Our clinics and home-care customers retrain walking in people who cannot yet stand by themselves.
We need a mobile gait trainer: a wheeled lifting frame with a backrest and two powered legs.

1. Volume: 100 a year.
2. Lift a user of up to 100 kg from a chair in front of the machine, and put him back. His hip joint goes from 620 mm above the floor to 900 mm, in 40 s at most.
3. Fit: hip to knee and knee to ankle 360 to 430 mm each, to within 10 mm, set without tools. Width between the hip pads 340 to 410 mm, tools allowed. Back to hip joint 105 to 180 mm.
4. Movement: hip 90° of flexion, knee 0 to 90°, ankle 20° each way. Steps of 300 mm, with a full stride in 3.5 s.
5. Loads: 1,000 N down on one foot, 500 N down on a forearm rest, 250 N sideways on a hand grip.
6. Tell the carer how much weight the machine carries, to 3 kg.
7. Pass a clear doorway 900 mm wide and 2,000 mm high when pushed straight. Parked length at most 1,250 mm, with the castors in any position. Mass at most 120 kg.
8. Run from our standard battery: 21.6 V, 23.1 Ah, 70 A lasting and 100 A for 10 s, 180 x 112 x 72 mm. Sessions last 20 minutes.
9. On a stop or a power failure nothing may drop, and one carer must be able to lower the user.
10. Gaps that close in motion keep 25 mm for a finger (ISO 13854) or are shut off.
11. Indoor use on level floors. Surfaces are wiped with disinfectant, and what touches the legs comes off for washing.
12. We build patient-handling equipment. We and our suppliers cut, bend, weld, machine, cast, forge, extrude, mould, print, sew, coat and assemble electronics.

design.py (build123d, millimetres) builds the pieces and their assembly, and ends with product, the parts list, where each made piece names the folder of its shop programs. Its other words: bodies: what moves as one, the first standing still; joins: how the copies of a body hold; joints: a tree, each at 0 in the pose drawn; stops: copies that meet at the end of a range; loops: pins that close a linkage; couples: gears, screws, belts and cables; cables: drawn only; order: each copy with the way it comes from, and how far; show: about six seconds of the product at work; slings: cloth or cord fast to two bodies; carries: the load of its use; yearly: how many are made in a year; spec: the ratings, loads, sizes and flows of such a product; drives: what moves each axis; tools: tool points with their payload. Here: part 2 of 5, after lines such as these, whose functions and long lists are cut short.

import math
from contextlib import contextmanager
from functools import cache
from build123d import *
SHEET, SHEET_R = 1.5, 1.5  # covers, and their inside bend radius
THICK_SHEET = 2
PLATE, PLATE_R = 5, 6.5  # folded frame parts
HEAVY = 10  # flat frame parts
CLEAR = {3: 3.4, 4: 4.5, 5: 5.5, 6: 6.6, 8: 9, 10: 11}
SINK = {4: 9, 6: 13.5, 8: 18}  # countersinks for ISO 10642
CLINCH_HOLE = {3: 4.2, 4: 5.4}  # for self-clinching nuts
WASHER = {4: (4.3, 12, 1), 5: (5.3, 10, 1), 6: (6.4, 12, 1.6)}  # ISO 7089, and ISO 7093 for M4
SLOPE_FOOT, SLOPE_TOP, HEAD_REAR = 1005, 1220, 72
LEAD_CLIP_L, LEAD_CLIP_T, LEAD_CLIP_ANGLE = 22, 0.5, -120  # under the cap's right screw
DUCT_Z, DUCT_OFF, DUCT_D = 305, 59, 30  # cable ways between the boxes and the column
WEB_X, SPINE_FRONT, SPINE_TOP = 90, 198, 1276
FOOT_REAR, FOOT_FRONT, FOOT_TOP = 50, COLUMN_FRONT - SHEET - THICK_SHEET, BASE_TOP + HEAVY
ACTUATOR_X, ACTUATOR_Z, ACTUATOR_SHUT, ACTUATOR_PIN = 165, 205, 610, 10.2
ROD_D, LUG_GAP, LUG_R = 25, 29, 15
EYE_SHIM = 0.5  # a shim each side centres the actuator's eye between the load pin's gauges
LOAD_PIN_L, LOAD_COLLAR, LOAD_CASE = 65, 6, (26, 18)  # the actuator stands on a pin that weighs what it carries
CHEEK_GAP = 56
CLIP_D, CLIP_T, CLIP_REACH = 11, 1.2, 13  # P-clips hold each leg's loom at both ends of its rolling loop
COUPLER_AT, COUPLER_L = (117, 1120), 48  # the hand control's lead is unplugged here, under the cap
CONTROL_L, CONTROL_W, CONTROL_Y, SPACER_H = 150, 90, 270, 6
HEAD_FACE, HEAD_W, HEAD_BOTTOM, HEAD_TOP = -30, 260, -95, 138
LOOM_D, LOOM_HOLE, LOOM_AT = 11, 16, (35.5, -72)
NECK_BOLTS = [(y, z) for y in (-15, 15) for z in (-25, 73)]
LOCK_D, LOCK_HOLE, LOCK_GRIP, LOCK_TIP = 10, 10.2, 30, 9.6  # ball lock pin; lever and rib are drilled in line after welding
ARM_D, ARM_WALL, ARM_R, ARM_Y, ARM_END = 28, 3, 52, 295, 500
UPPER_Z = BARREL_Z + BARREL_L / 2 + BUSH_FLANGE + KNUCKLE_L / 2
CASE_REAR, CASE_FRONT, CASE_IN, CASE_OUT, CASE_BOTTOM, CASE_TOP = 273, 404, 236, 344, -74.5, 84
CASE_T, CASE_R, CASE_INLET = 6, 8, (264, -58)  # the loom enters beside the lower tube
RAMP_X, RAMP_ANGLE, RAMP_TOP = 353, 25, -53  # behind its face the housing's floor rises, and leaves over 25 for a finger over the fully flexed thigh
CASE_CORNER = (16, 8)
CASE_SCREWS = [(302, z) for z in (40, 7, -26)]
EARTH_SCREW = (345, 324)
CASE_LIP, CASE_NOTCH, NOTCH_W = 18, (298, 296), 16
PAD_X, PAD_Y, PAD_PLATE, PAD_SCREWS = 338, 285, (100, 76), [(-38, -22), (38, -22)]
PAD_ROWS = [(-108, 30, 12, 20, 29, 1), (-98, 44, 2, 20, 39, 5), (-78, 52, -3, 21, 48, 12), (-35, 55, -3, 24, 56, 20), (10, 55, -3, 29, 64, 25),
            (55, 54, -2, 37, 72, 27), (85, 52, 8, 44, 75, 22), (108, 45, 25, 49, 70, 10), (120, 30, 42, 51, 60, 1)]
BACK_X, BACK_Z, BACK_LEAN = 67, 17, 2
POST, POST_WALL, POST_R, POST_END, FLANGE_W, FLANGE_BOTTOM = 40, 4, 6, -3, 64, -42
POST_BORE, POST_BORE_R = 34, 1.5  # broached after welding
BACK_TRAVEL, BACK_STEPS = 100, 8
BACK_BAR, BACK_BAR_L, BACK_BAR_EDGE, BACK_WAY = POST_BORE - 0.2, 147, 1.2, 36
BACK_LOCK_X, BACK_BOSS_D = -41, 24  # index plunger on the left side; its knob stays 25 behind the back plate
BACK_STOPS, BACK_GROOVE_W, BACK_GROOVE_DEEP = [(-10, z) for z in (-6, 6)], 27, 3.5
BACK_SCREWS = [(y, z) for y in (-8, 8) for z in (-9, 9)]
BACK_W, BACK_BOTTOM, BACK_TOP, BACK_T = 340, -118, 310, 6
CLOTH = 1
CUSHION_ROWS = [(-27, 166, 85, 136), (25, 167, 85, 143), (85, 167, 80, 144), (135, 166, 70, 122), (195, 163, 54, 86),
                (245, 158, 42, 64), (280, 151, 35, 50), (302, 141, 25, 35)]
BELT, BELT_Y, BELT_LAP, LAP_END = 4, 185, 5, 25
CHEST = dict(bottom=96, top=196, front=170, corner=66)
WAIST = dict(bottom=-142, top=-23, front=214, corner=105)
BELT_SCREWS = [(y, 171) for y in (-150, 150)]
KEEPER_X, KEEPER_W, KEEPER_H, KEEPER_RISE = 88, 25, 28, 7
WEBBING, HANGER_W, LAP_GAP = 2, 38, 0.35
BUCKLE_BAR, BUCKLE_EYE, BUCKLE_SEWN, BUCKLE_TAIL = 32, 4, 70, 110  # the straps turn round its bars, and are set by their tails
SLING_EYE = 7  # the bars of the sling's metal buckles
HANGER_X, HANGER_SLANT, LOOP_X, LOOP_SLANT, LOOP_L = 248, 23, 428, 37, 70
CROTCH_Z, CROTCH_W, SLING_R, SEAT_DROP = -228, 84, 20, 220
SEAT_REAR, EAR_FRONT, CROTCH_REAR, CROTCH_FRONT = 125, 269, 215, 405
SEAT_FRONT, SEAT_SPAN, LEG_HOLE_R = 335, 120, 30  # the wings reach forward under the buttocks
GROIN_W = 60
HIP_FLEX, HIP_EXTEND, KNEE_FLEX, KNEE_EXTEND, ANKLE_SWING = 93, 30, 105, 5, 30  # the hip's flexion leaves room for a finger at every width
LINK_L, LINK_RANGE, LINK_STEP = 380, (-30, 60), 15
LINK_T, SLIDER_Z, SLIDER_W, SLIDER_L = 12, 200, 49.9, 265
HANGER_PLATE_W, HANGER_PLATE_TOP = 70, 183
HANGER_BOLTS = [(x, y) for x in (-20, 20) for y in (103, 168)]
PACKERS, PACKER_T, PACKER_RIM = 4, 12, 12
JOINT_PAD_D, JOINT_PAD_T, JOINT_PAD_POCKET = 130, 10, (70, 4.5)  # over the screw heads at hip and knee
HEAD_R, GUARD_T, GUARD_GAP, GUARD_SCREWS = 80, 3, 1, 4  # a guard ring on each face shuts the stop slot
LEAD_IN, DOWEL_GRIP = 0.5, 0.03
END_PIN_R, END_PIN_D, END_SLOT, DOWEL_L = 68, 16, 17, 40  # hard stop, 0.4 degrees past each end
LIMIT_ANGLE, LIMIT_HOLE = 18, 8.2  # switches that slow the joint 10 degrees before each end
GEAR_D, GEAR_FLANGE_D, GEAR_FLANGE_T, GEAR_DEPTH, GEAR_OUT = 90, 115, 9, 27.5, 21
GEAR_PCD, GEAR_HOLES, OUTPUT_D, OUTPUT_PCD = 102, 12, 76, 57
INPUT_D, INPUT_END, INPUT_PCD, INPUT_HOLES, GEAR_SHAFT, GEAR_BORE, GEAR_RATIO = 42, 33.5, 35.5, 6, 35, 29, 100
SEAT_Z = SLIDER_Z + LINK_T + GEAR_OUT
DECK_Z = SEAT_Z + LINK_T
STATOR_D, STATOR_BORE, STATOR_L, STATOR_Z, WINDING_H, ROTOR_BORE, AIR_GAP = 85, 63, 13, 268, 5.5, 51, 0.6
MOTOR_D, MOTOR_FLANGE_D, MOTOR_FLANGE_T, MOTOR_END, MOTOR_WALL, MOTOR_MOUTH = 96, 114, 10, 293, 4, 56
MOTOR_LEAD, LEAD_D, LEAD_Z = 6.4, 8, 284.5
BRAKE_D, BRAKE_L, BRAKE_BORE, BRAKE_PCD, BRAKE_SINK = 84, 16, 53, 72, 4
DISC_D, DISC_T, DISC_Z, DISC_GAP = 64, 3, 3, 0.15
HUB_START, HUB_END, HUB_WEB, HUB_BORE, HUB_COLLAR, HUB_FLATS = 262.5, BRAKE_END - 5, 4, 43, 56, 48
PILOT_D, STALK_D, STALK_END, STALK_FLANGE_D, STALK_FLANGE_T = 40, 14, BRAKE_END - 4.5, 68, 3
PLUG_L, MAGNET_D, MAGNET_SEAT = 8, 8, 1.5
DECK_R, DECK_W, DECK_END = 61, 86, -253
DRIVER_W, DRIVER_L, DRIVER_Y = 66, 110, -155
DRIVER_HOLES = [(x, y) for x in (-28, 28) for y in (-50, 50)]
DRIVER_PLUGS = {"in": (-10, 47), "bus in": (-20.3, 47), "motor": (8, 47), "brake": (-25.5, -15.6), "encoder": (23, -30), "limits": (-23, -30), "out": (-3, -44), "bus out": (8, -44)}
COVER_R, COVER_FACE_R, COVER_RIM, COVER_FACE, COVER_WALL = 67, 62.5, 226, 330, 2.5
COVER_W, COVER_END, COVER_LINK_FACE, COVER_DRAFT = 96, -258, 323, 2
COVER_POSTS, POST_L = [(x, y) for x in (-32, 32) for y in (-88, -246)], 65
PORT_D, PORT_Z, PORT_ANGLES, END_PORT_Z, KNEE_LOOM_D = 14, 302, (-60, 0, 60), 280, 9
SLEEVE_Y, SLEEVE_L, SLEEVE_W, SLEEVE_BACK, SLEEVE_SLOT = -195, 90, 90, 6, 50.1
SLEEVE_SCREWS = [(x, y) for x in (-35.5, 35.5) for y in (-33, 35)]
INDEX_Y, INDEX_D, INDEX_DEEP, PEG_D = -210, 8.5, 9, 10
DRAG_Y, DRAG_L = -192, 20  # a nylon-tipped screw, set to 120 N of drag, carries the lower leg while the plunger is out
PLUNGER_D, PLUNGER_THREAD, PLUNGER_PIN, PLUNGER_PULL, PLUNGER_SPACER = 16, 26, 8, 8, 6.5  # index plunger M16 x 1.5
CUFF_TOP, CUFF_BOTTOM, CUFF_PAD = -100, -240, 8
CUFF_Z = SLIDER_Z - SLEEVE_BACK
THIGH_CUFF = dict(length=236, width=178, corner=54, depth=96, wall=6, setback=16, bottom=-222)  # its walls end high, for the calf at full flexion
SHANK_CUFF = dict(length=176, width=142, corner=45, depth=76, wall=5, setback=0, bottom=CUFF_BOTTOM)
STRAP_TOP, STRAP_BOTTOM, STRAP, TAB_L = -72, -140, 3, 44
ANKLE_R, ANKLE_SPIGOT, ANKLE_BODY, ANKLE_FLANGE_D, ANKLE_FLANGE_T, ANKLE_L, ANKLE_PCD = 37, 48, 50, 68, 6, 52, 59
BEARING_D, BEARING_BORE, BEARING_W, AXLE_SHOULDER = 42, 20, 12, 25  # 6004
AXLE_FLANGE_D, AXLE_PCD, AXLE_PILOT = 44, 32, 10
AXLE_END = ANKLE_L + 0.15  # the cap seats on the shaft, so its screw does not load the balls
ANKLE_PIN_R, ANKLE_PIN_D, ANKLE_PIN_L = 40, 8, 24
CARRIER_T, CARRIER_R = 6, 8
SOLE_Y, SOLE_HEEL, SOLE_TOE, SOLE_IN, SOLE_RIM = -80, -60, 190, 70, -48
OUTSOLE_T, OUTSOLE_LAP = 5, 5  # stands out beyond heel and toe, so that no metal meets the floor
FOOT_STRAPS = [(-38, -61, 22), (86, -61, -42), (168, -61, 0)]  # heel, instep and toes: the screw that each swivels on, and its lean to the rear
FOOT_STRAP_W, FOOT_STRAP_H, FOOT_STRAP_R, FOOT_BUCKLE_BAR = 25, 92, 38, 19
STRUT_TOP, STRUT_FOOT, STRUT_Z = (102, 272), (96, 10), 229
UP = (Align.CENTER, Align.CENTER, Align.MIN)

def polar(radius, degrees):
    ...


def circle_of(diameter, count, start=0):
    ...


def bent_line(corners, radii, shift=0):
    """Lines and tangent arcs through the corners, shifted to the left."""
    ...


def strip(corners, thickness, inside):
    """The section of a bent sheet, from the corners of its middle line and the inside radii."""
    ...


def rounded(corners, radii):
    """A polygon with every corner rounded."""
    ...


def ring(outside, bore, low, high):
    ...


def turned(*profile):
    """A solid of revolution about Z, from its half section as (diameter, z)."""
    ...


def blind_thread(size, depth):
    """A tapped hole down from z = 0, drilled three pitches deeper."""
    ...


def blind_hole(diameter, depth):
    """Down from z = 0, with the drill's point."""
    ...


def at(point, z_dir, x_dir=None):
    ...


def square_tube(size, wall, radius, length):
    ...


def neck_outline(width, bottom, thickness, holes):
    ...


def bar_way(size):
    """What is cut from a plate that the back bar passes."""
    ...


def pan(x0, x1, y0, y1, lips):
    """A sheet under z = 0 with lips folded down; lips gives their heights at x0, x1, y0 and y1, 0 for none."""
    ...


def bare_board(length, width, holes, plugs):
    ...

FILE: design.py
def side_cover():
    """For the right arm: x forward, y up, z outward from its face."""
    out, floor, relief, gap = SHEET + 0.5, CASE_OUT - CASE_IN - CASE_T, SHEET + SHEET_R + 0.5, 2
    front, bottom, middle = CASE_FRONT + out, CASE_BOTTOM - SHEET, CASE_BOTTOM - SHEET / 2
    knee, end = RAMP_X + SHEET, CASE_FRONT - CASE_T
    with BuildPart() as cover:
        add(pan(CASE_REAR - out, front, bottom, CASE_TOP + PLATE, [CASE_LIP, CASE_LIP, floor, 0]))
        with BuildSketch():  # the floor and the front lip stop short of the corner
            with Locations((RAMP_X, bottom)):
                Rectangle(front - RAMP_X, RAMP_TOP - bottom, align=Align.MIN)
        extrude(amount=-floor, mode=Mode.SUBTRACT)
        with BuildSketch():  # the face runs on into it
            Polygon((RAMP_X, bottom + relief), (RAMP_X + gap, bottom + relief), (RAMP_X + gap, bottom), (front - CASE_CORNER[0], bottom), (front, bottom + CASE_CORNER[1]),
                    (front, RAMP_TOP - gap), (front - relief, RAMP_TOP - gap), (front - relief, RAMP_TOP), (RAMP_X, RAMP_TOP), align=None)
        extrude(amount=-SHEET)
        with BuildSketch(Plane.XY.offset(-floor)):
            add(strip([(RAMP_X, middle), (knee, middle), (end, middle + (end - knee) * math.tan(math.radians(RAMP_ANGLE)))], SHEET, SHEET_R))
        extrude(amount=floor - relief - SHEET, dir=(0, 0, 1))
        with Locations(*CASE_SCREWS):
            Hole(CLEAR[5] / 2, SHEET)
        with BuildSketch(Plane.XZ.offset(-CASE_BOTTOM)):  # the leg's cable leaves here
            with Locations((CASE_NOTCH[0], -floor)):
                SlotCenterToCenter(2 * (CASE_NOTCH[1] - CASE_OUT + floor), NOTCH_W, rotation=90)
            with Locations((EARTH_SCREW[0], EARTH_SCREW[1] - CASE_OUT)):
                Circle(CLEAR[4] / 2)
        extrude(amount=SHEET, mode=Mode.SUBTRACT)
    return cover.part


def make_right_side_cover():
    return side_cover()


def make_left_side_cover():
    return mirror(side_cover(), Plane.XY)


def make_pad_plate():
    with BuildPart() as plate:
        with BuildSketch():
            RectangleRounded(*PAD_PLATE, 10)
            with Locations(*PAD_SCREWS):
                Circle(5 / 2, mode=Mode.SUBTRACT)
        extrude(amount=PLATE)
    return plate.part


def make_forearm_pad():
    with BuildPart() as pad:
        for x, half, low, mid, high, dip in PAD_ROWS:
            side = [(0.6 * half, low), (0.9 * half, low + 0.25 * (mid - low)), (half, mid), (0.94 * half, high - 0.25 * (high - mid)),
                    (0.76 * half, high), (0.42 * half, high - 0.7 * dip)]
            with BuildSketch(Plane.YZ.offset(x)):
                with BuildLine():
                    Spline((0, low), *side, (0, high - dip), *[(-y, z) for y, z in reversed(side)], periodic=True)
                make_face()
        loft()
        split(bisect_by=Plane.XY)
        with BuildSketch():
            RectangleRounded(PAD_PLATE[0] + 0.4, PAD_PLATE[1] + 0.4, 10.2)
        extrude(amount=PLATE, taper=2, mode=Mode.SUBTRACT)
    return pad.part


# ---------------------------------------------------------------- backrest and harness

def make_back_flange():
    with BuildPart() as flange:
        add(neck_outline(FLANGE_W, FLANGE_BOTTOM, PLATE, [(NECK_BOLTS, CLEAR[10])]))
        add(bar_way(BACK_WAY), mode=Mode.SUBTRACT)
    return flange.part


POST_START = HEAD_FACE + PLATE - BACK_X
BACK_POST_L = POST_END - POST_START
BACK_BOSS_L = PLUNGER_THREAD - (POST - POST_BORE) / 2


def make_back_post():
    with BuildPart() as post:
        add(square_tube(POST, POST_WALL, POST_R, BACK_POST_L))
        with BuildSketch(Plane.YZ):
            RectangleRounded(POST_BORE, POST_BORE, POST_BORE_R)
        extrude(amount=BACK_POST_L, mode=Mode.SUBTRACT)
        with BuildSketch(Plane.XZ):
            with Locations(*[(x - POST_START, z) for x, z in BACK_STOPS]):
                Circle(5 / 2)
        extrude(amount=POST, mode=Mode.SUBTRACT)
        with BuildSketch(Plane.XZ):
            with Locations((BACK_LOCK_X - POST_START, 0)):
                Circle((PLUNGER_D + 0.5) / 2)
        extrude(amount=-POST, mode=Mode.SUBTRACT)
    return post.part


def make_plunger_boss(bore=PLUNGER_D):  # M16 x 1.5
    return turned((bore, 0), (BACK_BOSS_D, 0), (BACK_BOSS_D, BACK_BOSS_L - 0.5), (BACK_BOSS_D - 1, BACK_BOSS_L), (bore, BACK_BOSS_L))


def make_back_bar():
    """x forward, y up, z to the right. The post's two screws run in its groove, whose ends stop it."""
    half, stop = BACK_BAR / 2, BACK_STOPS[0][0]
    rake = half * math.tan(math.radians(BACK_LEAN))
    with BuildPart() as bar:
        with BuildSketch():
            Polygon((-BACK_BAR_L, -half), (rake, -half), (-rake, half), (-BACK_BAR_L, half), align=None)
            fillet(vertices(), 2)
        extrude(amount=half, both=True)
        chamfer(bar.edges().group_by(Axis.Z)[0] + bar.edges().group_by(Axis.Z)[-1], BACK_BAR_EDGE)
        with BuildSketch(Plane.XY.offset(half)):
            with Locations((stop - BACK_TRAVEL / 2, 0)):
                RectangleRounded(BACK_TRAVEL + 5.1, BACK_GROOVE_W, 7.5)
        extrude(amount=-BACK_GROOVE_DEEP, mode=Mode.SUBTRACT)
        with Locations(*[at((BACK_LOCK_X - k * BACK_TRAVEL / BACK_STEPS, 0, -half), (0, 0, -1)) for k in range(BACK_STEPS + 1)]):
            add(blind_hole(INDEX_D, INDEX_DEEP), mode=Mode.SUBTRACT)
        with Locations(*[Rot(0, 0, BACK_LEAN) * at((0, up, across), (1, 0, 0)) for across, up in BACK_SCREWS]):
            add(blind_thread(6, 17), mode=Mode.SUBTRACT)
    return bar.part


def make_back_plate():
    half = BACK_W / 2
    with BuildPart() as back:
        with BuildSketch():
            add(rounded([(-half, BACK_BOTTOM), (half, BACK_BOTTOM), (half, 200), (half - 24, BACK_TOP), (24 - half, BACK_TOP), (-half, 200)], [25, 25, 200, 20, 20, 200]))
            with Locations(*BELT_SCREWS):
                Circle(4 / 2, mode=Mode.SUBTRACT)
            with Locations(*[(side * 100, z) for side in (-1, 1) for z in (40, 150, 245)]):  # windows under the cushion
                RectangleRounded(76, 72, 15, mode=Mode.SUBTRACT)
        extrude(amount=BACK_T, dir=(0, 0, 1))
        with Locations(*[(x, y, BACK_T) for x, y in BACK_SCREWS]):
            CounterSinkHole(CLEAR[6] / 2, SINK[6] / 2, counter_sink_angle=90)
    return back.part


def cushion_shape(skin):
    """The cushion with a skin on it: x across, y forward from the back plate, z up."""
    with BuildPart() as shape:
        for k, (z, half, middle, bolster) in enumerate(CUSHION_ROWS):
            rise = bolster - middle
            side = [(half, 0), (half - 0.05 * bolster, bolster - 0.16 * rise), (half - 30, bolster + 0.04 * rise), (half - 50, bolster - 0.08 * rise), (half - 50 - 0.3 * rise - 12, middle)]
            corners = side + [(-x, y) for x, y in reversed(side)]
            radii = [14, 14, 14, 30]
            with BuildSketch(Plane.XY.offset(z + skin * (-1 if k == 0 else 1 if k == len(CUSHION_ROWS) - 1 else 0.3))):
                edges = bent_line(corners, radii + radii[::-1], -skin)
                with BuildLine():
                    add(edges)
                    Line(edges[-1] @ 1, edges[0] @ 0)
                make_face()
        loft()
        for way, z in ((1, CUSHION_ROWS[0][0] - skin), (-1, CUSHION_ROWS[-1][0] + skin)):  # draft on both ends
            split(bisect_by=Plane(origin=(0, -1, z + way * 0.2), z_dir=(0, -math.tan(math.radians(2)), way)))
    return shape.part


def make_back_cushion():
    return cushion_shape(0)


def make_cushion_cover():
    with BuildPart() as cover:
        add(cushion_shape(CLOTH))
        split(bisect_by=Plane.XZ.offset(-0.2), keep=Keep.BOTTOM)
        add(cushion_shape(0), mode=Mode.SUBTRACT)
    return cover.part


def belt(bottom, top, front, corner):
    """Padded, and drawn at its smallest: the left end runs on inside, round the right corner, so that it still laps when let out. Its edges are bound"""
    rear, under = -BELT / 2, BELT_LAP
    corners = [(front, BELT_Y - corner - BELT), (front, -BELT_Y), (rear, -BELT_Y), (rear, BELT_Y), (front - under, BELT_Y), (front - under, under - BELT_Y), (LAP_END, under - BELT_Y)]
    with BuildPart() as band:
        with BuildSketch(Plane.XY.offset(bottom)):
            add(strip(corners, BELT, [corner, 10, 10, corner, corner - under]))
        extrude(amount=top - bottom, dir=(0, 0, 1))
    return band.part


def make_chest_belt():
    with BuildPart() as band:
        add(belt(**CHEST))
        with BuildSketch(Plane.YZ):
            with Locations(*BELT_SCREWS):
                Circle(CLEAR[4] / 2)
        extrude(amount=-BELT, mode=Mode.SUBTRACT)
    return band.part


def make_waist_belt():
    return belt(**WAIST)


def make_belt_keeper():
    half = (BELT + WEBBING) / 2 + 0.1
    with BuildPart() as keeper:
        with BuildSketch(Plane.YZ):
            add(strip([(-half, -KEEPER_H), (-half, KEEPER_RISE), (half + BELT_LAP, KEEPER_RISE), (half + BELT_LAP, -KEEPER_H)], WEBBING, 4))
        extrude(amount=KEEPER_W / 2, both=True)
    return keeper.part


def cinch_strap(start, front, side, corner, bar, end, width):
    """Webbing that runs along X from start, round a corner to a buckle's bar, and back as a loose tail to end."""
    turn, lift = bar - (BUCKLE_EYE + WEBBING) / 2, BUCKLE_EYE + WEBBING + LAP_GAP
    corners = [(start, side), (front, side), (front, turn), (front + lift, turn), (front + lift, side + lift), (end, side + lift)]
    with BuildPart() as strap:
        with BuildSketch():
            add(strip(corners, WEBBING, [corner, BUCKLE_EYE / 2, BUCKLE_EYE / 2, corner + lift]))
        extrude(amount=width / 2, both=True)
    return strap.part


ON_BELT = (BELT + WEBBING) / 2


def belt_strap(front, corner, **_):
    """Its first 60 are box-stitched to the belt's side."""
    return cinch_strap(12, front + ON_BELT, BELT_Y + ON_BELT, corner + BELT, BUCKLE_BAR, 2 * LAP_END, HANGER_W)


def make_chest_strap():
    return belt_strap(**CHEST)


def make_waist_strap():
    return belt_strap(**WAIST)


# A hanger's frame: the arm tube lies along Y, the strap hangs along X, and Z points away from the user.
LOOP_R = (ARM_D + WEBBING) / 2
BUCKLE_Z = 1.5 * WEBBING + LAP_GAP + SLING_EYE / 2 - LOOP_R
SLING_TOP = LOOP_L + 2 * BUCKLE_BAR


def under_hanger(slant, drop):
    """y and z of the sling's middle line, this far down the left hanger."""
    off = BUCKLE_Z - SLING_EYE / 2 - WEBBING - BELT / 2
    return tuple(Vector(ARM_Y, UPPER_Z) + Vector(*polar(drop, -90 - slant)) + Vector(*polar(off, -slant)))[:2]


def sling_blank(half, rear, front):
    """The left half of a padded band, from the robot's middle outward, and the planes of its slopes: x forward, y up the slope."""
    with BuildPart() as band:
        with BuildSketch(Plane.YZ.offset(rear)):
            add(strip([(0, half[0][1]), *half], BELT, SLING_R))
        extrude(amount=front - rear, dir=(1, 0, 0))
    return band.part, [Plane(origin=(0, *low), x_dir=(1, 0, 0), z_dir=(0, low[1] - high[1], high[0] - low[0])) for low, high in zip(half, half[1:])]


def make_seat_sling():
    """A wing under each buttock, and a tongue that runs forward between the legs."""
    half = [(CROTCH_W / 2, CROTCH_Z), under_hanger(HANGER_SLANT, SEAT_DROP), under_hanger(HANGER_SLANT, SLING_TOP)]
    band, (wing, ear) = sling_blank(half, SEAT_REAR, CROTCH_FRONT)
    span, rise, bend = math.dist(*half[:2]), SEAT_DROP - SLING_TOP, SLING_R / 2
    with BuildPart() as sling:
        add(band)
        with BuildSketch(ear):
            Polygon((SEAT_REAR, bend), (HANGER_X - HANGER_W / 2 - 4, rise), (SEAT_REAR, rise), align=None)
        extrude(amount=BELT, both=True, mode=Mode.SUBTRACT)
        with BuildSketch(wing):
            Polygon((SEAT_REAR, -CROTCH_W), (CROTCH_REAR, -CROTCH_W), (CROTCH_REAR, bend), (SEAT_REAR, span - bend), align=None)
            hole = [(SEAT_FRONT, bend), (2 * CROTCH_FRONT, bend), (2 * CROTCH_FRONT, 2 * span), (EAR_FRONT, 2 * span), (EAR_FRONT, span - 2 * bend), (SEAT_FRONT, SEAT_SPAN)]
            add(rounded(hole, [LEG_HOLE_R, 1, 1, 1, bend, LEG_HOLE_R]))  # the thigh passes here
        extrude(amount=rise, both=True, mode=Mode.SUBTRACT)
        mirror(about=Plane.XZ)
    return sling.part


def make_groin_strap():
    """Stitched under the seat's tongue, it rises in front of each hip and so closes a loop round each thigh."""
    top, low = under_hanger(LOOP_SLANT, SLING_TOP), CROTCH_Z - BELT
    half = [(top[0] - (top[1] - low) * math.tan(math.radians(LOOP_SLANT)), low), top]
    rear, front, span = CROTCH_FRONT - GROIN_W, LOOP_X + GROIN_W / 2, math.dist(*half)
    band, (wing,) = sling_blank(half, rear, front)
    with BuildPart() as strap:
        add(band)
        with BuildSketch(wing):
            Polygon((rear, -CROTCH_W), (CROTCH_FRONT, -CROTCH_W), (CROTCH_FRONT, SLING_R), (front, span), (front - GROIN_W, span), (rear, SLING_R), align=None)
        extrude(amount=CROTCH_W, both=True, mode=Mode.INTERSECT)
        mirror(about=Plane.XZ)
    return strap.part


def make_sling_hanger():
    """A webbing loop round the arm tube and a buckle's upper bar, box-stitched where its ends lap."""
    eye, shoulder = (SLING_EYE + WEBBING) / 2, math.tan(math.radians(30))
    inner, outer = BUCKLE_Z - eye, BUCKLE_Z + eye + LAP_GAP
    corners = [(9, inner), (LOOP_L + eye, inner), (LOOP_L + eye, outer), ((2 * LOOP_R - outer) * shoulder, outer), (LOOP_R * shoulder, LOOP_R),
               (-LOOP_R, LOOP_R), (-LOOP_R, -LOOP_R), (LOOP_L - eye, -LOOP_R)]
    with BuildPart() as hanger:
        with BuildSketch(Plane.XZ):
            add(strip(corners, WEBBING, [SLING_EYE / 2, SLING_EYE / 2, 8, *[ARM_D / 2 - 0.5] * 3]))
        extrude(amount=HANGER_W / 2, both=True)
    return hanger.part


def make_buckle_strap():
    """Stitched to the sling, it turns round the buckle's lower bar; its tail sets the sling's height."""
    eye = (SLING_EYE + WEBBING) / 2
    with BuildPart() as strap:
        with BuildSketch(Plane.XZ):
            add(strip([(BUCKLE_SEWN, -eye), (-eye, -eye), (-eye, eye + LAP_GAP), (BUCKLE_TAIL, eye + LAP_GAP)], WEBBING, SLING_EYE / 2))
        extrude(amount=HANGER_W / 2, both=True)
    return strap.part


# ---------------------------------------------------------------- links

LIMITS = [polar(END_PIN_R, -90 + way * LIMIT_ANGLE) for way in (-1, 1)]
GUARD_HOLES = circle_of(GEAR_PCD, GEAR_HOLES)[1::GEAR_HOLES // GUARD_SCREWS]
HEAD_TAPS = circle_of(GEAR_PCD, GUARD_SCREWS, 45)
GUARD_Z = SLIDER_Z + LINK_T + GUARD_GAP


def rims(part, diameter):
    return [edge for edge in part.edges().filter_by(GeomType.CIRCLE) if abs(2 * edge.radius - diameter) < 0.001]


def joint_head(back, forward, neck, length):
    """The link above a drive: a disc on the reducer's output, with a closed slot in which the stop pin swings."""
    with BuildPart() as link:
        with BuildSketch() as outline:
            Circle(HEAD_R)
            Rectangle(neck, length, align=(Align.CENTER, Align.MIN))
            fillet([v for v in outline.vertices() if abs(abs(v.X) - neck / 2) < 0.1 and v.Y > 0], 8)
            SlotArc(CenterArc((0, 0), END_PIN_R, -90 - back, back + forward), END_SLOT, mode=Mode.SUBTRACT)
            Circle(PILOT_D / 2, mode=Mode.SUBTRACT)
            for points, hole in ((circle_of(OUTPUT_PCD, GEAR_HOLES), CLEAR[4]), (HEAD_TAPS, 4)):
                with Locations(*points):
                    Circle(hole / 2, mode=Mode.SUBTRACT)
        extrude(amount=LINK_T, dir=(0, 0, 1))
        chamfer(rims(link, PILOT_D), LEAD_IN)
    return link.part


def guard_ring(screws, cuts=()):
    with BuildPart() as guard:
        with BuildSketch():
            Circle(HEAD_R)
            Circle(GEAR_D / 2 + 0.2, mode=Mode.SUBTRACT)
            for points, hole in cuts:
                with Locations(*points):
                    Circle(hole / 2, mode=Mode.SUBTRACT)
        extrude(amount=GUARD_T)
        with Locations(*[at((x, y, 0), (0, 0, -1)) for x, y in screws]):
            CounterSinkHole(CLEAR[4] / 2, SINK[4] / 2, counter_sink_angle=90)
    return guard.part


def make_outer_guard():  # turns with the stop pin
    return guard_ring(GUARD_HOLES, [([(0, -END_PIN_R)], END_PIN_D + 0.5), (LIMITS, LIMIT_HOLE + 2)])


def make_inner_guard():  # on the user's side
    return guard_ring(HEAD_TAPS)


def make_joint_pad():
    with BuildPart() as pad:
        with BuildSketch():
            Circle(JOINT_PAD_D / 2)
        extrude(amount=JOINT_PAD_T, taper=3)
        fillet(pad.edges().group_by(Axis.Z)[-1], 7)
        with BuildSketch():
            Circle(JOINT_PAD_POCKET[0] / 2)
        extrude(amount=JOINT_PAD_POCKET[1], taper=3, mode=Mode.SUBTRACT)
    return pad.part


def make_hip_hanger():
    """Countersunk from both faces, as it is turned over for the left leg."""
    with BuildPart() as hanger:
        add(joint_head(HIP_EXTEND, HIP_FLEX, HANGER_PLATE_W, HANGER_PLATE_TOP))
        with Locations(*[at((x, y, z), (0, 0, way)) for x, y in HANGER_BOLTS for z, way in ((LINK_T, 1), (0, -1))]):
            CounterSinkHole(CLEAR[8] / 2, SINK[8] / 2, counter_sink_angle=90)
    return hanger.part


def make_hip_packer():
    (x0, y0), (x1, y1) = HANGER_BOLTS[0], HANGER_BOLTS[-1]
    with BuildPart() as packer:
        with BuildSketch():
            with Locations((0, (y0 + y1) / 2)):
                RectangleRounded(x1 - x0 + 2 * PACKER_RIM, y1 - y0 + 2 * PACKER_RIM, PACKER_RIM)
                RectangleRounded(x1 - x0, y1 - y0 - 2 * PACKER_RIM, 8, mode=Mode.SUBTRACT)
            with Locations(*HANGER_BOLTS):
                Circle(CLEAR[8] / 2, mode=Mode.SUBTRACT)
        extrude(amount=PACKER_T)
    return packer.part


INDEX_HOLES = [LINK_L + INDEX_Y + out for out in range(LINK_RANGE[0], LINK_RANGE[1] + 1, LINK_STEP)]
PEG_SLOT = PEG_D + 0.5
PEG_SLOT_ENDS = [LINK_L + SLEEVE_Y + out - math.copysign(PEG_SLOT - PEG_D, out) / 2 for out in LINK_RANGE]


def adjustment(side):
    """What is cut from a slider: the slot whose ends stop it, and the index holes in one edge."""
    with BuildPart() as cuts:
        with BuildSketch():
            with Locations((0, sum(PEG_SLOT_ENDS) / 2)):
                SlotCenterToCenter(PEG_SLOT_ENDS[1] - PEG_SLOT_ENDS[0], PEG_SLOT, rotation=90)
        extrude(amount=LINK_T)
        with Locations(*[at((side * SLIDER_W / 2, y, LINK_T / 2), (side, 0, 0)) for y in INDEX_HOLES]):
            add(blind_hole(INDEX_D, INDEX_DEEP))
    return cuts.part


def make_thigh_slider():
    with BuildPart() as slider:
        add(joint_head(KNEE_FLEX, KNEE_EXTEND, SLIDER_W, SLIDER_L))
        add(adjustment(1), mode=Mode.SUBTRACT)
    return slider.part


def make_shank_slider():
    half, post, (x, y) = SLIDER_W / 2, SLEEVE_W / 2 + 3, STRUT_TOP
    corners = [(-half, 0), (half, 0), (half, 30), (post + 14, 70), (post + 14, y - 52), (x + 12, y - 14), (x + 12, y + 12), (x - 12, y + 12),
               (post, y - 36), (post, 88), (half, 88), (half, SLIDER_L), (-half, SLIDER_L)]
    with BuildPart() as slider:
        with BuildSketch() as outline:
            add(rounded(corners, [2, 2, 8, 10, 12, 8, 10, 10, 15, 8, 8, 8, 8]))  # the post ahead of it carries the spring strut
            Circle(ANKLE_R)
            fillet([v for v in outline.vertices() if abs(math.hypot(v.X, v.Y) - ANKLE_R) < 0.1 and v.Y > 1], 5)
            Circle(ANKLE_SPIGOT / 2, mode=Mode.SUBTRACT)
            for points, hole in ((circle_of(ANKLE_PCD, 4, 45), 4), ([STRUT_TOP], 6), ([(0, ANKLE_PIN_R)], ANKLE_PIN_D - DOWEL_GRIP)):
                with Locations(*points):
                    Circle(hole / 2, mode=Mode.SUBTRACT)
        extrude(amount=LINK_T, dir=(0, 0, 1))
        chamfer(rims(slider, ANKLE_SPIGOT), LEAD_IN)
        add(adjustment(-1), mode=Mode.SUBTRACT)
    return slider.part


GEAR_SEAT = GEAR_D + 0.02  # H7, for the reducer's pilot


def make_link_plate():
    holes = [(circle_of(GEAR_PCD, GEAR_HOLES), CLEAR[4]), (COVER_POSTS, CLEAR[4]), ([(0, -END_PIN_R)], END_PIN_D - DOWEL_GRIP), (LIMITS, LIMIT_HOLE), ([(0, SLEEVE_Y)], PEG_D - DOWEL_GRIP),
             ([(x, SLEEVE_Y + y) for x, y in SLEEVE_SCREWS], 6), ([(x, DRIVER_Y + y) for x, y in DRIVER_HOLES], 3)]
    with BuildPart() as plate:
        with BuildSketch() as outline:
            Circle(DECK_R)
            RectangleRounded(DECK_W, -DECK_END, 9, align=(Align.CENTER, Align.MAX))
            fillet([v for v in outline.vertices() if abs(math.hypot(v.X, v.Y) - DECK_R) < 0.1 and v.Y < -1], 6.5)
            Circle(GEAR_SEAT / 2, mode=Mode.SUBTRACT)
            for points, hole in holes:
                with Locations(*points):
                    Circle(hole / 2, mode=Mode.SUBTRACT)
        extrude(amount=LINK_T)
        chamfer(rims(plate, GEAR_SEAT), LEAD_IN)
    return plate.part


SLEEVE_H = SEAT_Z - CUFF_Z


def make_link_guide():
    with BuildPart() as guide:
        Box(SLEEVE_W, SLEEVE_L, SLEEVE_H, align=UP)
        fillet(guide.edges().filter_by(Axis.Z), 4)
        with Locations((0, 0, SLEEVE_BACK)):
            Box(SLEEVE_SLOT, SLEEVE_L, SLEEVE_H, align=UP, mode=Mode.SUBTRACT)
        with Locations(*[at((x, y, 0), (0, 0, -1)) for x, y in SLEEVE_SCREWS]):
            Hole(CLEAR[6] / 2)
        with BuildSketch(Plane.YZ):  # M16 x 1.5: the index plunger goes in either wall, the drag screw in the other
            with Locations((INDEX_Y - SLEEVE_Y, SLEEVE_BACK + LINK_T / 2)):
                Circle(PLUNGER_D / 2)
            with Locations((DRAG_Y - SLEEVE_Y, SLEEVE_BACK + LINK_T / 2)):
                Circle(8 / 2)
        extrude(amount=SLEEVE_W, both=True, mode=Mode.SUBTRACT)
    return guide.part


SLIDE_PAD_H = GEAR_OUT - 0.25


def make_slide_pad():
    with BuildPart() as pad:
        Box(SLIDER_W, SLEEVE_L, SLIDE_PAD_H, align=UP)
        fillet(pad.edges().filter_by(Axis.Z), 3)
        Hole(PEG_D / 2 + 0.05)
    return pad.part


# ---------------------------------------------------------------- joint drive

BRAKE_SCREWS, ENCODER_SCREWS = circle_of(BRAKE_PCD, 3, 30), circle_of(BRAKE_PCD, 3, 90)


def make_motor_housing():
    end, seat, shoulder = MOTOR_END - DECK_Z, SEAT_Z + GEAR_DEPTH + 1 - DECK_Z, STATOR_Z + STATOR_L - DECK_Z
    pilot, stator, seal, room = GEAR_D + 0.04, STATOR_D + 0.05, GEAR_D + 2.4, STATOR_D - 3.6
    with BuildPart() as housing:
        add(turned((seal, 0), (MOTOR_FLANGE_D - 1, 0), (MOTOR_FLANGE_D, 0.5), (MOTOR_FLANGE_D, MOTOR_FLANGE_T - 0.5), (MOTOR_FLANGE_D - 1, MOTOR_FLANGE_T),
                   (MOTOR_D, MOTOR_FLANGE_T), (MOTOR_D, end - 2), (MOTOR_D - 4, end), (MOTOR_MOUTH, end), (MOTOR_MOUTH, end - MOTOR_WALL),
                   (room, end - MOTOR_WALL), (room, shoulder), (stator, shoulder), (stator, seat + 0.5), (stator + 1, seat), (pilot, seat),
                   (pilot, 2.3), (pilot + 0.6, 2), (seal, 2)))
        with Locations(*[(x, y, MOTOR_FLANGE_T) for x, y in circle_of(GEAR_PCD, GEAR_HOLES)]):
            Hole(4 / 2, MOTOR_FLANGE_T)
        with Locations(*[(x, y, end) for x, y in BRAKE_SCREWS]):
            Hole(3 / 2, MOTOR_WALL)
        with Locations(at((0, -MOTOR_D / 2, LEAD_Z - DECK_Z), (0, -1, 0))):  # motor leads
            Hole(LEAD_D / 2, MOTOR_D / 4)
    return housing.part


HUB_FLOOR, HUB_STEP = SEAT_Z + INPUT_END - HUB_START, MOTOR_END + DISC_Z - HUB_START

def make_rotor_hub(flats=True):
    end, collar, seat, pilot = HUB_END - HUB_START, STATOR_Z - 2 - HUB_START, ROTOR_BORE - 0.04, INPUT_D + 0.02
    with BuildPart() as hub:
        add(turned((pilot + 1, 0), (HUB_COLLAR, 0), (HUB_COLLAR, collar), (seat, collar), (seat, end - 0.5), (seat - 1, end), (HUB_BORE, end),
                   (HUB_BORE, HUB_FLOOR + HUB_WEB), (GEAR_BORE, HUB_FLOOR + HUB_WEB), (GEAR_BORE, HUB_FLOOR), (pilot, HUB_FLOOR), (pilot, 0.5)))
        with Locations(*[(x, y, HUB_FLOOR + HUB_WEB) for x, y in circle_of(INPUT_PCD, INPUT_HOLES)]):
            Hole(CLEAR[3] / 2, HUB_WEB)
        if flats:
            with Locations(*[Rot(0, 0, turn) * Pos(HUB_FLATS / 2, 0, HUB_STEP) for turn in (0, 180)]):
                Box(HUB_FLATS, HUB_FLATS, end, align=(Align.MIN, Align.CENTER, Align.MIN), mode=Mode.SUBTRACT)
    return hub.part


def make_encoder_shaft(seat=True):
    plug, end = PILOT_D - 0.04, STALK_END + MAGNET_SEAT - SLIDER_Z
    with BuildPart() as shaft:
        add(turned((0, -STALK_FLANGE_T), (STALK_FLANGE_D - 1, -STALK_FLANGE_T), (STALK_FLANGE_D, 0.5 - STALK_FLANGE_T), (STALK_FLANGE_D, 0), (plug, 0),
                   (plug, PLUG_L - 0.5), (plug - 1, PLUG_L), (26, PLUG_L), (26, 40), (STALK_D, end - 8), (STALK_D, end), (0, end)))
        with Locations(*circle_of(OUTPUT_PCD, GEAR_HOLES)):
            Hole(CLEAR[4] / 2, STALK_FLANGE_T)
        if seat:  # centres the magnet
            with Locations((0, 0, end)):
                add(blind_hole(MAGNET_D + 0.1, MAGNET_SEAT), mode=Mode.SUBTRACT)
    return shaft.part


PILOT_RING_L = LINK_T + 1 - PLUG_L - 0.1


def make_pilot_ring():
    """Centres the link's bore on the recess in the reducer's output."""
    seat, bore = PILOT_D - 0.04, GEAR_SHAFT + 1
    return turned((bore, 0), (seat - 0.6, 0), (seat, 0.3), (seat, PILOT_RING_L - 0.3), (seat - 0.6, PILOT_RING_L), (bore, PILOT_RING_L))


def make_driver_board():
    return bare_board(DRIVER_W, DRIVER_L, DRIVER_HOLES, [(DRIVER_PLUGS[name], pins) for name, pins in (("in", 4), ("out", 4), ("motor", 6))])


# ---------------------------------------------------------------- joint cover

COVER_H = COVER_FACE - COVER_RIM
POST_TOP = DECK_Z + POST_L - COVER_RIM


@cache
def cover_body(wall):
    """The cover's outside, or with its wall the room in it: a drafted barrel with a ringed face, and the box over the link."""
    line = bent_line([(COVER_R, 0), (COVER_FACE_R, COVER_H - 4), (37, COVER_H - 1), (32, COVER_H - 4), (26, COVER_H), (0, COVER_H)], [8, 5, 3, 5], wall)
    foot = line[0] @ 0
    with BuildPart() as link:
        with BuildSketch(Plane.XY.offset(-1)):
            RectangleRounded(COVER_W - 2 * wall, -COVER_END - wall, 12 - wall, align=(Align.CENTER, Align.MAX))
        extrude(amount=COVER_LINK_FACE - COVER_RIM + 1 - wall, taper=COVER_DRAFT)
        fillet(link.edges().group_by(Axis.Z)[-1], 7.5 - wall)
    with BuildPart() as body:
        with BuildSketch(Plane.XZ):
            with BuildLine():
                add(line[1:])
                Polyline(line[-1] @ 1, (0, -1), foot - (line[0] % 0) * (foot.Y + 1) / (line[0] % 0).Y, line[0] @ 1)
            make_face()
        revolve(axis=Axis.Z)
        barrel = body.part
        add(link.part)
        fillet([edge for edge in body.edges() if (edge @ 0.5).Z > 0 and max(shape.distance_to(edge @ 0.5) for shape in (barrel, link.part)) < 0.01], 1.5 + wall)
    return body.part


def port(angle):
    """A cable port in the barrel, at an angle from the top; with None the one in the end face. Z points out."""
    if angle is None:
        lean = math.radians(COVER_DRAFT)
        return at((0, COVER_END + (END_PORT_Z - COVER_RIM + 1) * math.tan(lean), END_PORT_Z - COVER_RIM), (0, -math.cos(lean), math.sin(lean)))
    lean = math.atan((COVER_R - COVER_FACE_R) / (COVER_H - 4))
    radius = COVER_R - (PORT_Z - COVER_RIM) * math.tan(lean)
    return at((*polar(radius, 90 + angle), PORT_Z - COVER_RIM), (*polar(math.cos(lean), 90 + angle), math.sin(lean)))


def cover_bosses():
    root = COVER_LINK_FACE - COVER_WALL - COVER_RIM - POST_TOP
    with BuildPart() as boss:
        add(turned((0, 0), (9.6, 0), (10.4, root), (13, root), (13, root + 0.5), (0, root + 0.5)))
        fillet(rims(boss, 10.4), 1)
        Cylinder(5 / 2, 10, align=UP, mode=Mode.SUBTRACT)  # for an M4 heat-set insert
    return Compound([Pos(x, y, POST_TOP) * boss.part for x, y in COVER_POSTS])


def cover_moulding():
    with BuildPart() as cover:
        add(cover_body(0))
        split(bisect_by=Plane.XY)
        add(cover_body(COVER_WALL), mode=Mode.SUBTRACT)
        add(cover_bosses())
    return cover.part


def make_joint_cover():
    with BuildPart() as cover:
        add(cover_moulding())
        with Locations(*[port(a) for a in (*PORT_ANGLES, None)]):
            Cylinder(PORT_D / 2, 10, mode=Mode.SUBTRACT)
    return cover.part


# ---------------------------------------------------------------- cuffs: x forward, y outward from the guide's back, z up along the link

def shell_screws(setback, **_):
    """The guide's four screws hold the shell too. Set back, it has their holes for either leg."""
    return sorted({(x + way * setback, SLEEVE_Y + y) for x, y in SLEEVE_SCREWS for way in (-1, 1)})


def cuff_shell(length, corner, depth, wall, setback, bottom, **_):
    x, y, flat = (length - wall) / 2, -wall / 2, length / 2 - corner
    with BuildPart() as shell:
        with BuildSketch(Plane.XY.offset(bottom)):
            add(strip([(-x, -depth), (-x, y), (x, y), (x, -depth)], wall, corner - wall))
        extrude(amount=CUFF_TOP - bottom, dir=(0, 0, 1))
        fillet(shell.edges().filter_by(Axis.X).group_by(Axis.Y)[0], 15)
        if bottom > CUFF_BOTTOM:  # a tongue for the lower screws
            with BuildSketch(Plane.XZ) as tongue:
                Polygon((-flat, bottom), (2 - flat, CUFF_BOTTOM), (flat - 2, CUFF_BOTTOM), (flat, bottom), align=None)
                fillet(tongue.vertices().group_by(Axis.Y)[0], 8)
            extrude(amount=wall, dir=(0, -1, 0))
        with Locations(*[at((across, -wall, z), (0, -1, 0)) for across, z in shell_screws(setback)]):
            CounterSinkHole(CLEAR[6] / 2, SINK[6] / 2, wall, counter_sink_angle=90)
    return shell.part


def cuff(length, width, corner, wall, **_):
    """A padded wrap; its ends lap on hook and loop on the inner side of the leg."""
    x, y, inner = (length - CUFF_PAD) / 2 - wall, -wall - CUFF_PAD / 2, CUFF_PAD / 2 - width
    radius, lap = corner - wall - CUFF_PAD, length / 2 - corner - 2
    with BuildPart() as wrap:
        with BuildSketch(Plane.XY.offset(CUFF_BOTTOM)):
            add(strip([(lap, inner + CUFF_PAD + 1), (-x, inner + CUFF_PAD + 1), (-x, y), (x, y), (x, inner), (-lap, inner)], CUFF_PAD, radius))
        extrude(amount=CUFF_TOP - CUFF_BOTTOM, dir=(0, 0, 1))
    return wrap.part


def make_thigh_shell():
    return cuff_shell(**THIGH_CUFF)


def make_shank_shell():
    return cuff_shell(**SHANK_CUFF)


def make_thigh_cuff():
    return cuff(**THIGH_CUFF)


def make_shank_cuff():
    return cuff(**SHANK_CUFF)


def strap_slope(way):
    """The thigh strap runs from the shell's corner to the cover's rim, ahead of the link for 1 and behind it for -1."""
    end, corner = THIGH_CUFF["length"] / 2 - way * THIGH_CUFF["setback"], THIGH_CUFF["corner"]
    rim, radius = ((COVER_W + STRAP) / 2 + 0.3, 28), corner + STRAP / 2
    reach = rim[0] - end + corner, rim[1] + corner
    turn = math.atan2(reach[1], reach[0]) - math.acos(radius / math.hypot(*reach))
    return (way * (end + STRAP / 2), radius * math.tan(turn / 2) - corner), (way * rim[0], rim[1])


def make_thigh_strap():
    front, rear = ([(foot[0], -THIGH_CUFF["depth"]), foot, rim, (rim[0] - way * 3, COVER_LINK_FACE + STRAP / 2 - CUFF_Z)] for way in (1, -1) for foot, rim in [strap_slope(way)])
    radii = [THIGH_CUFF["corner"], 8, 7]
    with BuildPart() as strap:
        with BuildSketch(Plane.XY.offset(STRAP_BOTTOM)):
            add(strip(front + rear[::-1], STRAP, radii + radii[::-1]))
        extrude(amount=STRAP_TOP - STRAP_BOTTOM, dir=(0, 0, 1))
    return strap.part


def make_strap_tab():
    """The rounded end by which the thigh strap is pulled open."""
    width = STRAP_TOP - STRAP_BOTTOM
    with BuildPart() as tab:
        with BuildSketch():
            Rectangle(TAB_L, width)
            fillet(vertices().group_by(Axis.X)[-1], width / 2 - 4)
        extrude(amount=STRAP)
    return tab.part


# ---------------------------------------------------------------- ankle and foot

def make_ankle_housing():
    spigot, seat, top = ANKLE_SPIGOT - 0.04, BEARING_D + 0.01, LINK_T + ANKLE_FLANGE_T
    with BuildPart() as housing:
        add(turned((seat + 0.6, 0), (spigot - 1, 0), (spigot, 0.5), (spigot, LINK_T), (ANKLE_FLANGE_D, LINK_T), (ANKLE_FLANGE_D, top - 0.5), (ANKLE_FLANGE_D - 1, top),
                   (ANKLE_BODY, top), (ANKLE_BODY, ANKLE_L - 1), (ANKLE_BODY - 2, ANKLE_L), (seat + 0.6, ANKLE_L), (seat, ANKLE_L - 0.3), (seat, ANKLE_L - BEARING_W),
                   (BEARING_D - 4, ANKLE_L - BEARING_W), (BEARING_D - 4, BEARING_W), (seat, BEARING_W), (seat, 0.3)))
        with Locations(*[(x, y, top) for x, y in circle_of(ANKLE_PCD, 4, 45)]):
            Hole(CLEAR[4] / 2, ANKLE_FLANGE_T)
    return housing.part


def make_ankle_shaft():
    seat, end, pilot = BEARING_BORE - 0.01, AXLE_END, AXLE_PILOT - 0.2
    with BuildPart() as shaft:
        add(turned((0, -SLEEVE_BACK - 4), (pilot - 1, -SLEEVE_BACK - 4), (pilot, -SLEEVE_BACK - 3.5), (pilot, -SLEEVE_BACK), (AXLE_FLANGE_D, -SLEEVE_BACK), (AXLE_FLANGE_D, -1),
                   (AXLE_SHOULDER, -1), (AXLE_SHOULDER, 0), (seat + 1, 0), (seat, 0.5), (seat, end - 0.5), (seat - 1, end), (0, end)))
        with Locations((0, 0, end)):
            add(blind_thread(6, 12), mode=Mode.SUBTRACT)
        with Locations(*[(x, y, -1) for x, y in circle_of(AXLE_PCD, 4, 45)]):
            Hole(5 / 2, SLEEVE_BACK)
    return shaft.part


def make_ankle_cap():
    return turned((CLEAR[6], 0), (AXLE_SHOULDER, 0), (AXLE_SHOULDER, 1), (ANKLE_SPIGOT, 1), (ANKLE_SPIGOT, 3), (ANKLE_SPIGOT - 2, 4), (CLEAR[6], 4))


def foot_carrier():
    """For the right foot: a sole with a low inner rim, and an outer upright that carries the ankle and the strut's lever."""
    half, (x, y) = CARRIER_T / 2, STRUT_FOOT
    upright = [(SOLE_HEEL, -200), (SOLE_TOE, -200), (SOLE_TOE, SOLE_RIM), (x + 14, SOLE_RIM), (x + 14, y + 14), (52, y + 20), (28, 55), (-28, 55),
               (-42, 20), (-42, SOLE_RIM), (SOLE_HEEL, SOLE_RIM)]
    with BuildPart() as carrier:
        with BuildSketch(Plane.YZ.offset(SOLE_HEEL)):
            add(strip([(SOLE_RIM, SOLE_IN + half), (SOLE_Y - half, SOLE_IN + half), (SOLE_Y - half, CUFF_Z - half), (60, CUFF_Z - half)], CARRIER_T, CARRIER_R))
        extrude(amount=SOLE_TOE - SOLE_HEEL, dir=(1, 0, 0))
        with BuildSketch():
            add(rounded(upright, [1, 1, 6, 8, 12, 20, 20, 20, 30, 6, 6]))
            with Locations(*[(a, b) for a, b, _ in FOOT_STRAPS]):
                Circle(4 / 2, mode=Mode.SUBTRACT)
        extrude(amount=CUFF_Z, dir=(0, 0, 1), mode=Mode.INTERSECT)
        with BuildSketch(Plane.XY.offset(CUFF_Z)):
            SlotArc(CenterArc((0, 0), ANKLE_PIN_R, 90 - ANKLE_SWING + 0.4, 2 * ANKLE_SWING - 0.8), ANKLE_PIN_D + 0.6)  # its ends stop the ankle
            Circle(AXLE_PILOT / 2)
            for points, hole in ((circle_of(AXLE_PCD, 4, 45), CLEAR[5]), ([STRUT_FOOT], CLEAR[6])):
                with Locations(*points):
                    Circle(hole / 2)
            with Locations((58, -18)):
                RectangleRounded(30, 36, 6)
        extrude(amount=-CARRIER_T, mode=Mode.SUBTRACT)
    return carrier.part


def make_right_foot_carrier():
    return foot_carrier()


def make_left_foot_carrier():
    return mirror(foot_carrier(), Plane.YZ)


def make_sole_pad():
    with BuildPart() as pad:
        with BuildSketch():
            RectangleRounded(SOLE_TOE - SOLE_HEEL - 6, CUFF_Z - SOLE_IN - 2 * (CARRIER_T + CARRIER_R) - 2, 10)
        extrude(amount=THICK_SHEET)
    return pad.part


def make_outsole():
    with BuildPart() as sole:
        with BuildSketch():
            RectangleRounded(SOLE_TOE - SOLE_HEEL + 2 * OUTSOLE_LAP, CUFF_Z - SOLE_IN - 2 * (CARRIER_T + CARRIER_R - OUTSOLE_LAP), 10)
        extrude(amount=OUTSOLE_T)
    return sole.part


FOOT_STRAP_Y = (CUFF_Z - SOLE_IN + WEBBING) / 2


def make_foot_strap():
    """One from each rim of the sole; a pair meets in a buckle over the shoe and is pulled tight by its tails."""
    with BuildPart() as strap:
        add(cinch_strap(-10, FOOT_STRAP_H, FOOT_STRAP_Y, FOOT_STRAP_R, FOOT_BUCKLE_BAR, FOOT_STRAP_H / 2, FOOT_STRAP_W))
        with Locations(at((0, FOOT_STRAP_Y, 0), (0, 1, 0))):
            Hole(CLEAR[4] / 2)
    return strap.part


# ---------------------------------------------------------------- standard fasteners

CAP_HEAD = {3: (5.5, 2.5), 4: (7, 3), 5: (8.5, 4), 6: (10, 5), 8: (13, 6), 10: (16, 8)}  # ISO 4762: head, key
BUTTON_HEAD = {3: (5.7, 1.65, 2), 4: (7.6, 2.2, 2.5), 5: (9.5, 2.75, 3), 6: (10.5, 3.3, 4), 8: (14, 4.4, 5)}  # ISO 7380: head, height, key
NUT = {4: (7, 3.2, 5), 8: (13, 6.8, 9), 10: (16, 8.4, 11.4)}  # ISO 10511: across flats, hexagon, height


def with_socket(part, key, top, depth):
    with BuildPart() as screw:
        add(part)
        with BuildSketch(Plane.XY.offset(top)):
            RegularPolygon(key / 2, 6, major_radius=False)
        extrude(amount=-depth, mode=Mode.SUBTRACT)
    return screw.part


def make_cap_screw(size, length):
    head, key = CAP_HEAD[size]
    return with_socket(turned((0, -length), (0.8 * size, -length), (size, 0.1 * size - length), (size, 0), (head, 0), (head, 0.9 * size),
                              (head - 0.2 * size, size), (0, size)), key, size, 0.55 * size)


def make_button_screw(size, length):
    head, height, key = BUTTON_HEAD[size]
    with BuildPart() as screw:
        with BuildSketch(Plane.XZ):
            with BuildLine():
                Polyline((0.25 * head, height), (0, height), (0, -length), (0.4 * size, -length), (size / 2, 0.1 * size - length), (size / 2, 0), (head / 2, 0), (head / 2, 0.15 * height))
                ThreePointArc((head / 2, 0.15 * height), (0.4 * head, 0.66 * height), (0.25 * head, height))
            make_face()
        revolve(axis=Axis.Z)
    return with_socket(screw.part, key, height, 0.6 * height)


def make_sunk_screw(size, length):
    head = 2.24 * size  # ISO 10642
    return with_socket(turned((0, -length), (0.8 * size, -length), (size, 0.1 * size - length), (size, (size - head) / 2), (head, 0), (0, 0)), BUTTON_HEAD[size][2], 0, 0.4 * size)


def make_drag_screw():
    return with_socket(turned((0, 0), (4, 0), (4, 2), (8, 2), (8, DRAG_L), (0, DRAG_L)), 4, DRAG_L, 5)


def make_set_screw():
    return with_socket(turned((0, -10), (4.8, -10), (6, -9.4), (6, 0), (0, 0)), 3, 0, 3.9)


def make_shoulder_screw(shoulder):
    return with_socket(turned((0, -shoulder - 11), (6, -shoulder - 11), (6, -shoulder), (7.97, -shoulder), (7.97, 0), (13, 0), (13, 5.5), (0, 5.5)), 4, 5.5, 3)


def hexagon(flats, bore, low, high):
    with BuildPart() as piece:
        with BuildSketch(Plane.XY.offset(low)):
            RegularPolygon(flats / 2, 6, major_radius=False)
            if bore:
                Circle(bore / 2, mode=Mode.SUBTRACT)
        extrude(amount=high - low)
    return piece.part


def make_lock_nut(size):
    flats, body, height = NUT[size]
    return hexagon(flats, size, 0, body) + ring(0.92 * flats, size, body, height)


def make_dowel(size, length):
    return turned((0, 0), (0.8 * size, 0), (size, 0.1 * size), (size, length - 0.1 * size), (0.8 * size, length), (0, length))


def make_washer(size):
    bore, outside, thickness = WASHER[size]
    return ring(outside, bore, 0, thickness)


def make_clinch_nut(size):
    body, height = {3: (6.3, 1.5), 4: (7.9, 2)}[size]
    return turned((size, -0.9), (CLINCH_HOLE[size], -0.9), (CLINCH_HOLE[size], 0), (body, 0), (body, height), (size, height))


def make_thumb_screw():
    with BuildPart() as screw:
        add(turned((0, -8), (4, -8), (4, 0), (16, 0), (16, 6), (14, 7), (0, 7)))
        with PolarLocations(8.3, 12):
            Cylinder(1, 7, align=UP, mode=Mode.SUBTRACT)
    return screw.part


def make_board_spacer():
    return ring(6, 3.2, 0, SPACER_H)


GUARD_SPACER = SEAT_Z - GEAR_FLANGE_T - GUARD_Z - GUARD_T
HATCH_SPACER = WEB_X - PLATE - HEAD_REAR - SHEET


def make_spacer(length):
    return ring(8, 4.3, 0, length)


def make_loom_clip():
    """The cable runs along Y; the screw is at +X."""
    with BuildPart() as clip:
        with BuildSketch(Plane.XZ):
            Rectangle(CLIP_REACH + 5, 2 * CLIP_T, align=Align.MIN)
            with Locations((0, CLIP_D / 2 + CLIP_T)):
                Circle(CLIP_D / 2 + CLIP_T)
                Circle(CLIP_D / 2, mode=Mode.SUBTRACT)
        extrude(amount=5, both=True)
        with Locations((CLIP_REACH, 0, 0)):
            Hole(4.4 / 2)
    return clip.part


def make_lead_clip():
    with BuildPart() as clip:
        with BuildSketch():
            Circle(4)
            with Locations((LEAD_CLIP_L / 2, 0)):
                SlotOverall(LEAD_CLIP_L, 5.5)
            Circle(4.3 / 2, mode=Mode.SUBTRACT)
        extrude(amount=LEAD_CLIP_T)
    return clip.part


def make_lead_coupler():  # drawn mated
    half = COUPLER_L / 2
    return turned((0, -half), (6, -half), (CLIP_D, 10 - half), (CLIP_D, half - 10), (6, half), (0, half))


def make_load_pin():
    """Y is up. The foot of its amplifier's case lies on the mast foot, and so keeps the gauges upright."""
    with BuildPart() as pin:
        add(turned((0, -LOAD_PIN_L), (8, -LOAD_PIN_L), (10, 1 - LOAD_PIN_L), (10, 0), (16, 0), (16, LOAD_COLLAR), (0, LOAD_COLLAR)))
        with BuildSketch(Plane.XY.offset(LOAD_COLLAR)):
            with Locations((0, FOOT_TOP - ACTUATOR_Z + 0.3)):
                RectangleRounded(LOAD_CASE[0], ACTUATOR_Z - FOOT_TOP + 10, 2, align=(Align.CENTER, Align.MIN))
        extrude(amount=LOAD_CASE[1])
    return pin.part


def make_eye_shim():
    return ring(16, 10, 0, EYE_SHIM)


def make_rod_spacer():
    return ring(16, 10.5, 0, (CHEEK_GAP - ROD_D) / 2)


def make_cover_insert():
    return ring(5, 4, -8, 0)


def make_cover_standoff():
    return hexagon(7, 0, 0, POST_L) + ring(4, 0, POST_L, POST_L + 6) - ring(4, 0, 0, 10)


STRUT_POST_L = STRUT_Z - 5 - CUFF_Z


def make_strut_standoff():
    return hexagon(13, 6, 0, STRUT_POST_L)


def make_panel_nut(size):
    return hexagon(size + 5, size, 0, 3)


def make_plunger_spacer():
    return ring(24, PLUNGER_D + 0.5, 0, PLUNGER_SPACER)


def make_plunger_body():
    bore = PLUNGER_PIN + 0.06
    return hexagon(19, bore, 0, 8) + turned((bore, 0), (bore, -PLUNGER_THREAD), (PLUNGER_D - 1.8, -PLUNGER_THREAD), (PLUNGER_D, 0.9 - PLUNGER_THREAD), (PLUNGER_D, 0))


def make_plunger_pin():
    r, tip = PLUNGER_PIN / 2, -PLUNGER_THREAD - PLUNGER_PULL
    with BuildPart() as plunger:
        with BuildSketch(Plane.XZ):
            with BuildLine():
                Polyline((9.6, 8.3), (r, 8.3), (r, tip + 0.6), (r - 0.6, tip), (0, tip), (0, 37.3))
                ThreePointArc((0, 37.3), (8, 35.5), (14.4, 30.3))
                ThreePointArc((14.4, 30.3), (15.5, 27.2), (14.6, 24.3))
                ThreePointArc((14.6, 24.3), (10.3, 17), (9.6, 8.3))
            make_face()
        revolve(axis=Axis.Z)
    return plunger.part


def make_ball_lock_pin():  # its balls are drawn sunk, as with the button pressed
    tip = -LOCK_GRIP - LOCK_TIP
    with BuildPart() as pin:
        with BuildSketch(Plane.XY.offset(2.5)):
            SlotOverall(40, 15)
        extrude(amount=15)
        fillet(pin.edges().group_by(Axis.Z)[-1], 1.5)
        add(turned((0, tip), (LOCK_D - 3, tip), (LOCK_D, tip + 1.5), (LOCK_D, 0), (14, 0), (14, 2.5), (8, 2.5), (8, 21.5), (0, 21.5)))
    return pin.part


def make_buckle(strap=HANGER_W, bar=BUCKLE_BAR):
    """A side-release buckle with a ladder lock at each end, latched: x along the strap, z = 0 through its bars."""
    width = strap + 9
    with BuildPart() as buckle:
        with BuildSketch():
            RectangleRounded(2 * bar + BUCKLE_EYE, width, 3)
            with Locations((bar, 0), (-bar, 0)):
                Rectangle(10, strap + 1, mode=Mode.SUBTRACT)
        extrude(amount=2, both=True)
        with Locations(*[at((way * bar, 0, 0), (0, 1, 0)) for way in (-1, 1)]):
            Cylinder(BUCKLE_EYE / 2, strap + 1)
        with BuildSketch(Plane.XY.offset(2)):
            RectangleRounded(2 * bar - 14, width, 4)
        extrude(amount=6, taper=12)
        with Locations((0, width / 2 + 5, 1), (0, -width / 2 - 5, 1)):  # finger hollows at the catches
            Cylinder(strap / 4, 10, align=UP, mode=Mode.SUBTRACT)
    return buckle.part


def make_sling_buckle():
    """A forged buckle, latched: x along the strap, z = 0 through its bars. It opens only when both catches are pressed with the load off."""
    width, body = HANGER_W + 9, 2 * BUCKLE_BAR - 18
    with BuildPart() as buckle:
        with BuildSketch():
            RectangleRounded(2 * BUCKLE_BAR + SLING_EYE + 2, width, 5)
            with Locations((BUCKLE_BAR, 0), (-BUCKLE_BAR, 0)):
                Rectangle(SLING_EYE + 8, HANGER_W + 1, mode=Mode.SUBTRACT)
        extrude(amount=SLING_EYE / 2, both=True)
        with Locations(*[at((way * BUCKLE_BAR, 0, 0), (0, 1, 0)) for way in (-1, 1)]):
            Cylinder(SLING_EYE / 2 - 0.01, HANGER_W + 1)
        with BuildSketch(Plane.XY.offset(SLING_EYE / 2)):
            RectangleRounded(body, width - 4, 4)
        extrude(amount=2.5, taper=20)
        with Locations((0, width / 2 + 4, 0), (0, -width / 2 - 4, 0)):  # finger hollows at the catches
            Cylinder(9, 2 * SLING_EYE, mode=Mode.SUBTRACT)
    return buckle.part


def make_strap_slider():
    with BuildPart() as slider:
        with BuildSketch(Plane.YZ):
            RectangleRounded(HANGER_W + 5, WEBBING + 4, 2)
            Rectangle(HANGER_W + 1, WEBBING, mode=Mode.SUBTRACT)
        extrude(amount=2.5, both=True)
    return slider.part


def make_notch_grommet():
    with BuildPart() as grommet:
        add(turned((12, 2), (NOTCH_W + 4, 2), (NOTCH_W + 4, 0), (NOTCH_W, 0), (NOTCH_W, -SHEET), (NOTCH_W + 4, -SHEET), (NOTCH_W + 4, -SHEET - 2), (12, -SHEET - 2)))
        fillet(grommet.edges().group_by(Axis.Z)[-1].sort_by(SortBy.RADIUS)[-1], 1.5)
    return grommet.part


def cable_bush(hole, bore, length):
    tight = hole + 0.4
    return turned((bore, 1.5), (hole + 2, 1.5), (hole + 3, 1), (hole + 3, 0), (tight, 0), (tight, 0.5 - length), (hole - 1, -length), (bore, -length))


def make_duct_bush():
    return cable_bush(DUCT_D, DUCT_D - 4, 16)


def make_loom_bush():
    return cable_bush(LOOM_HOLE, LOOM_D, HEAVY + 1)
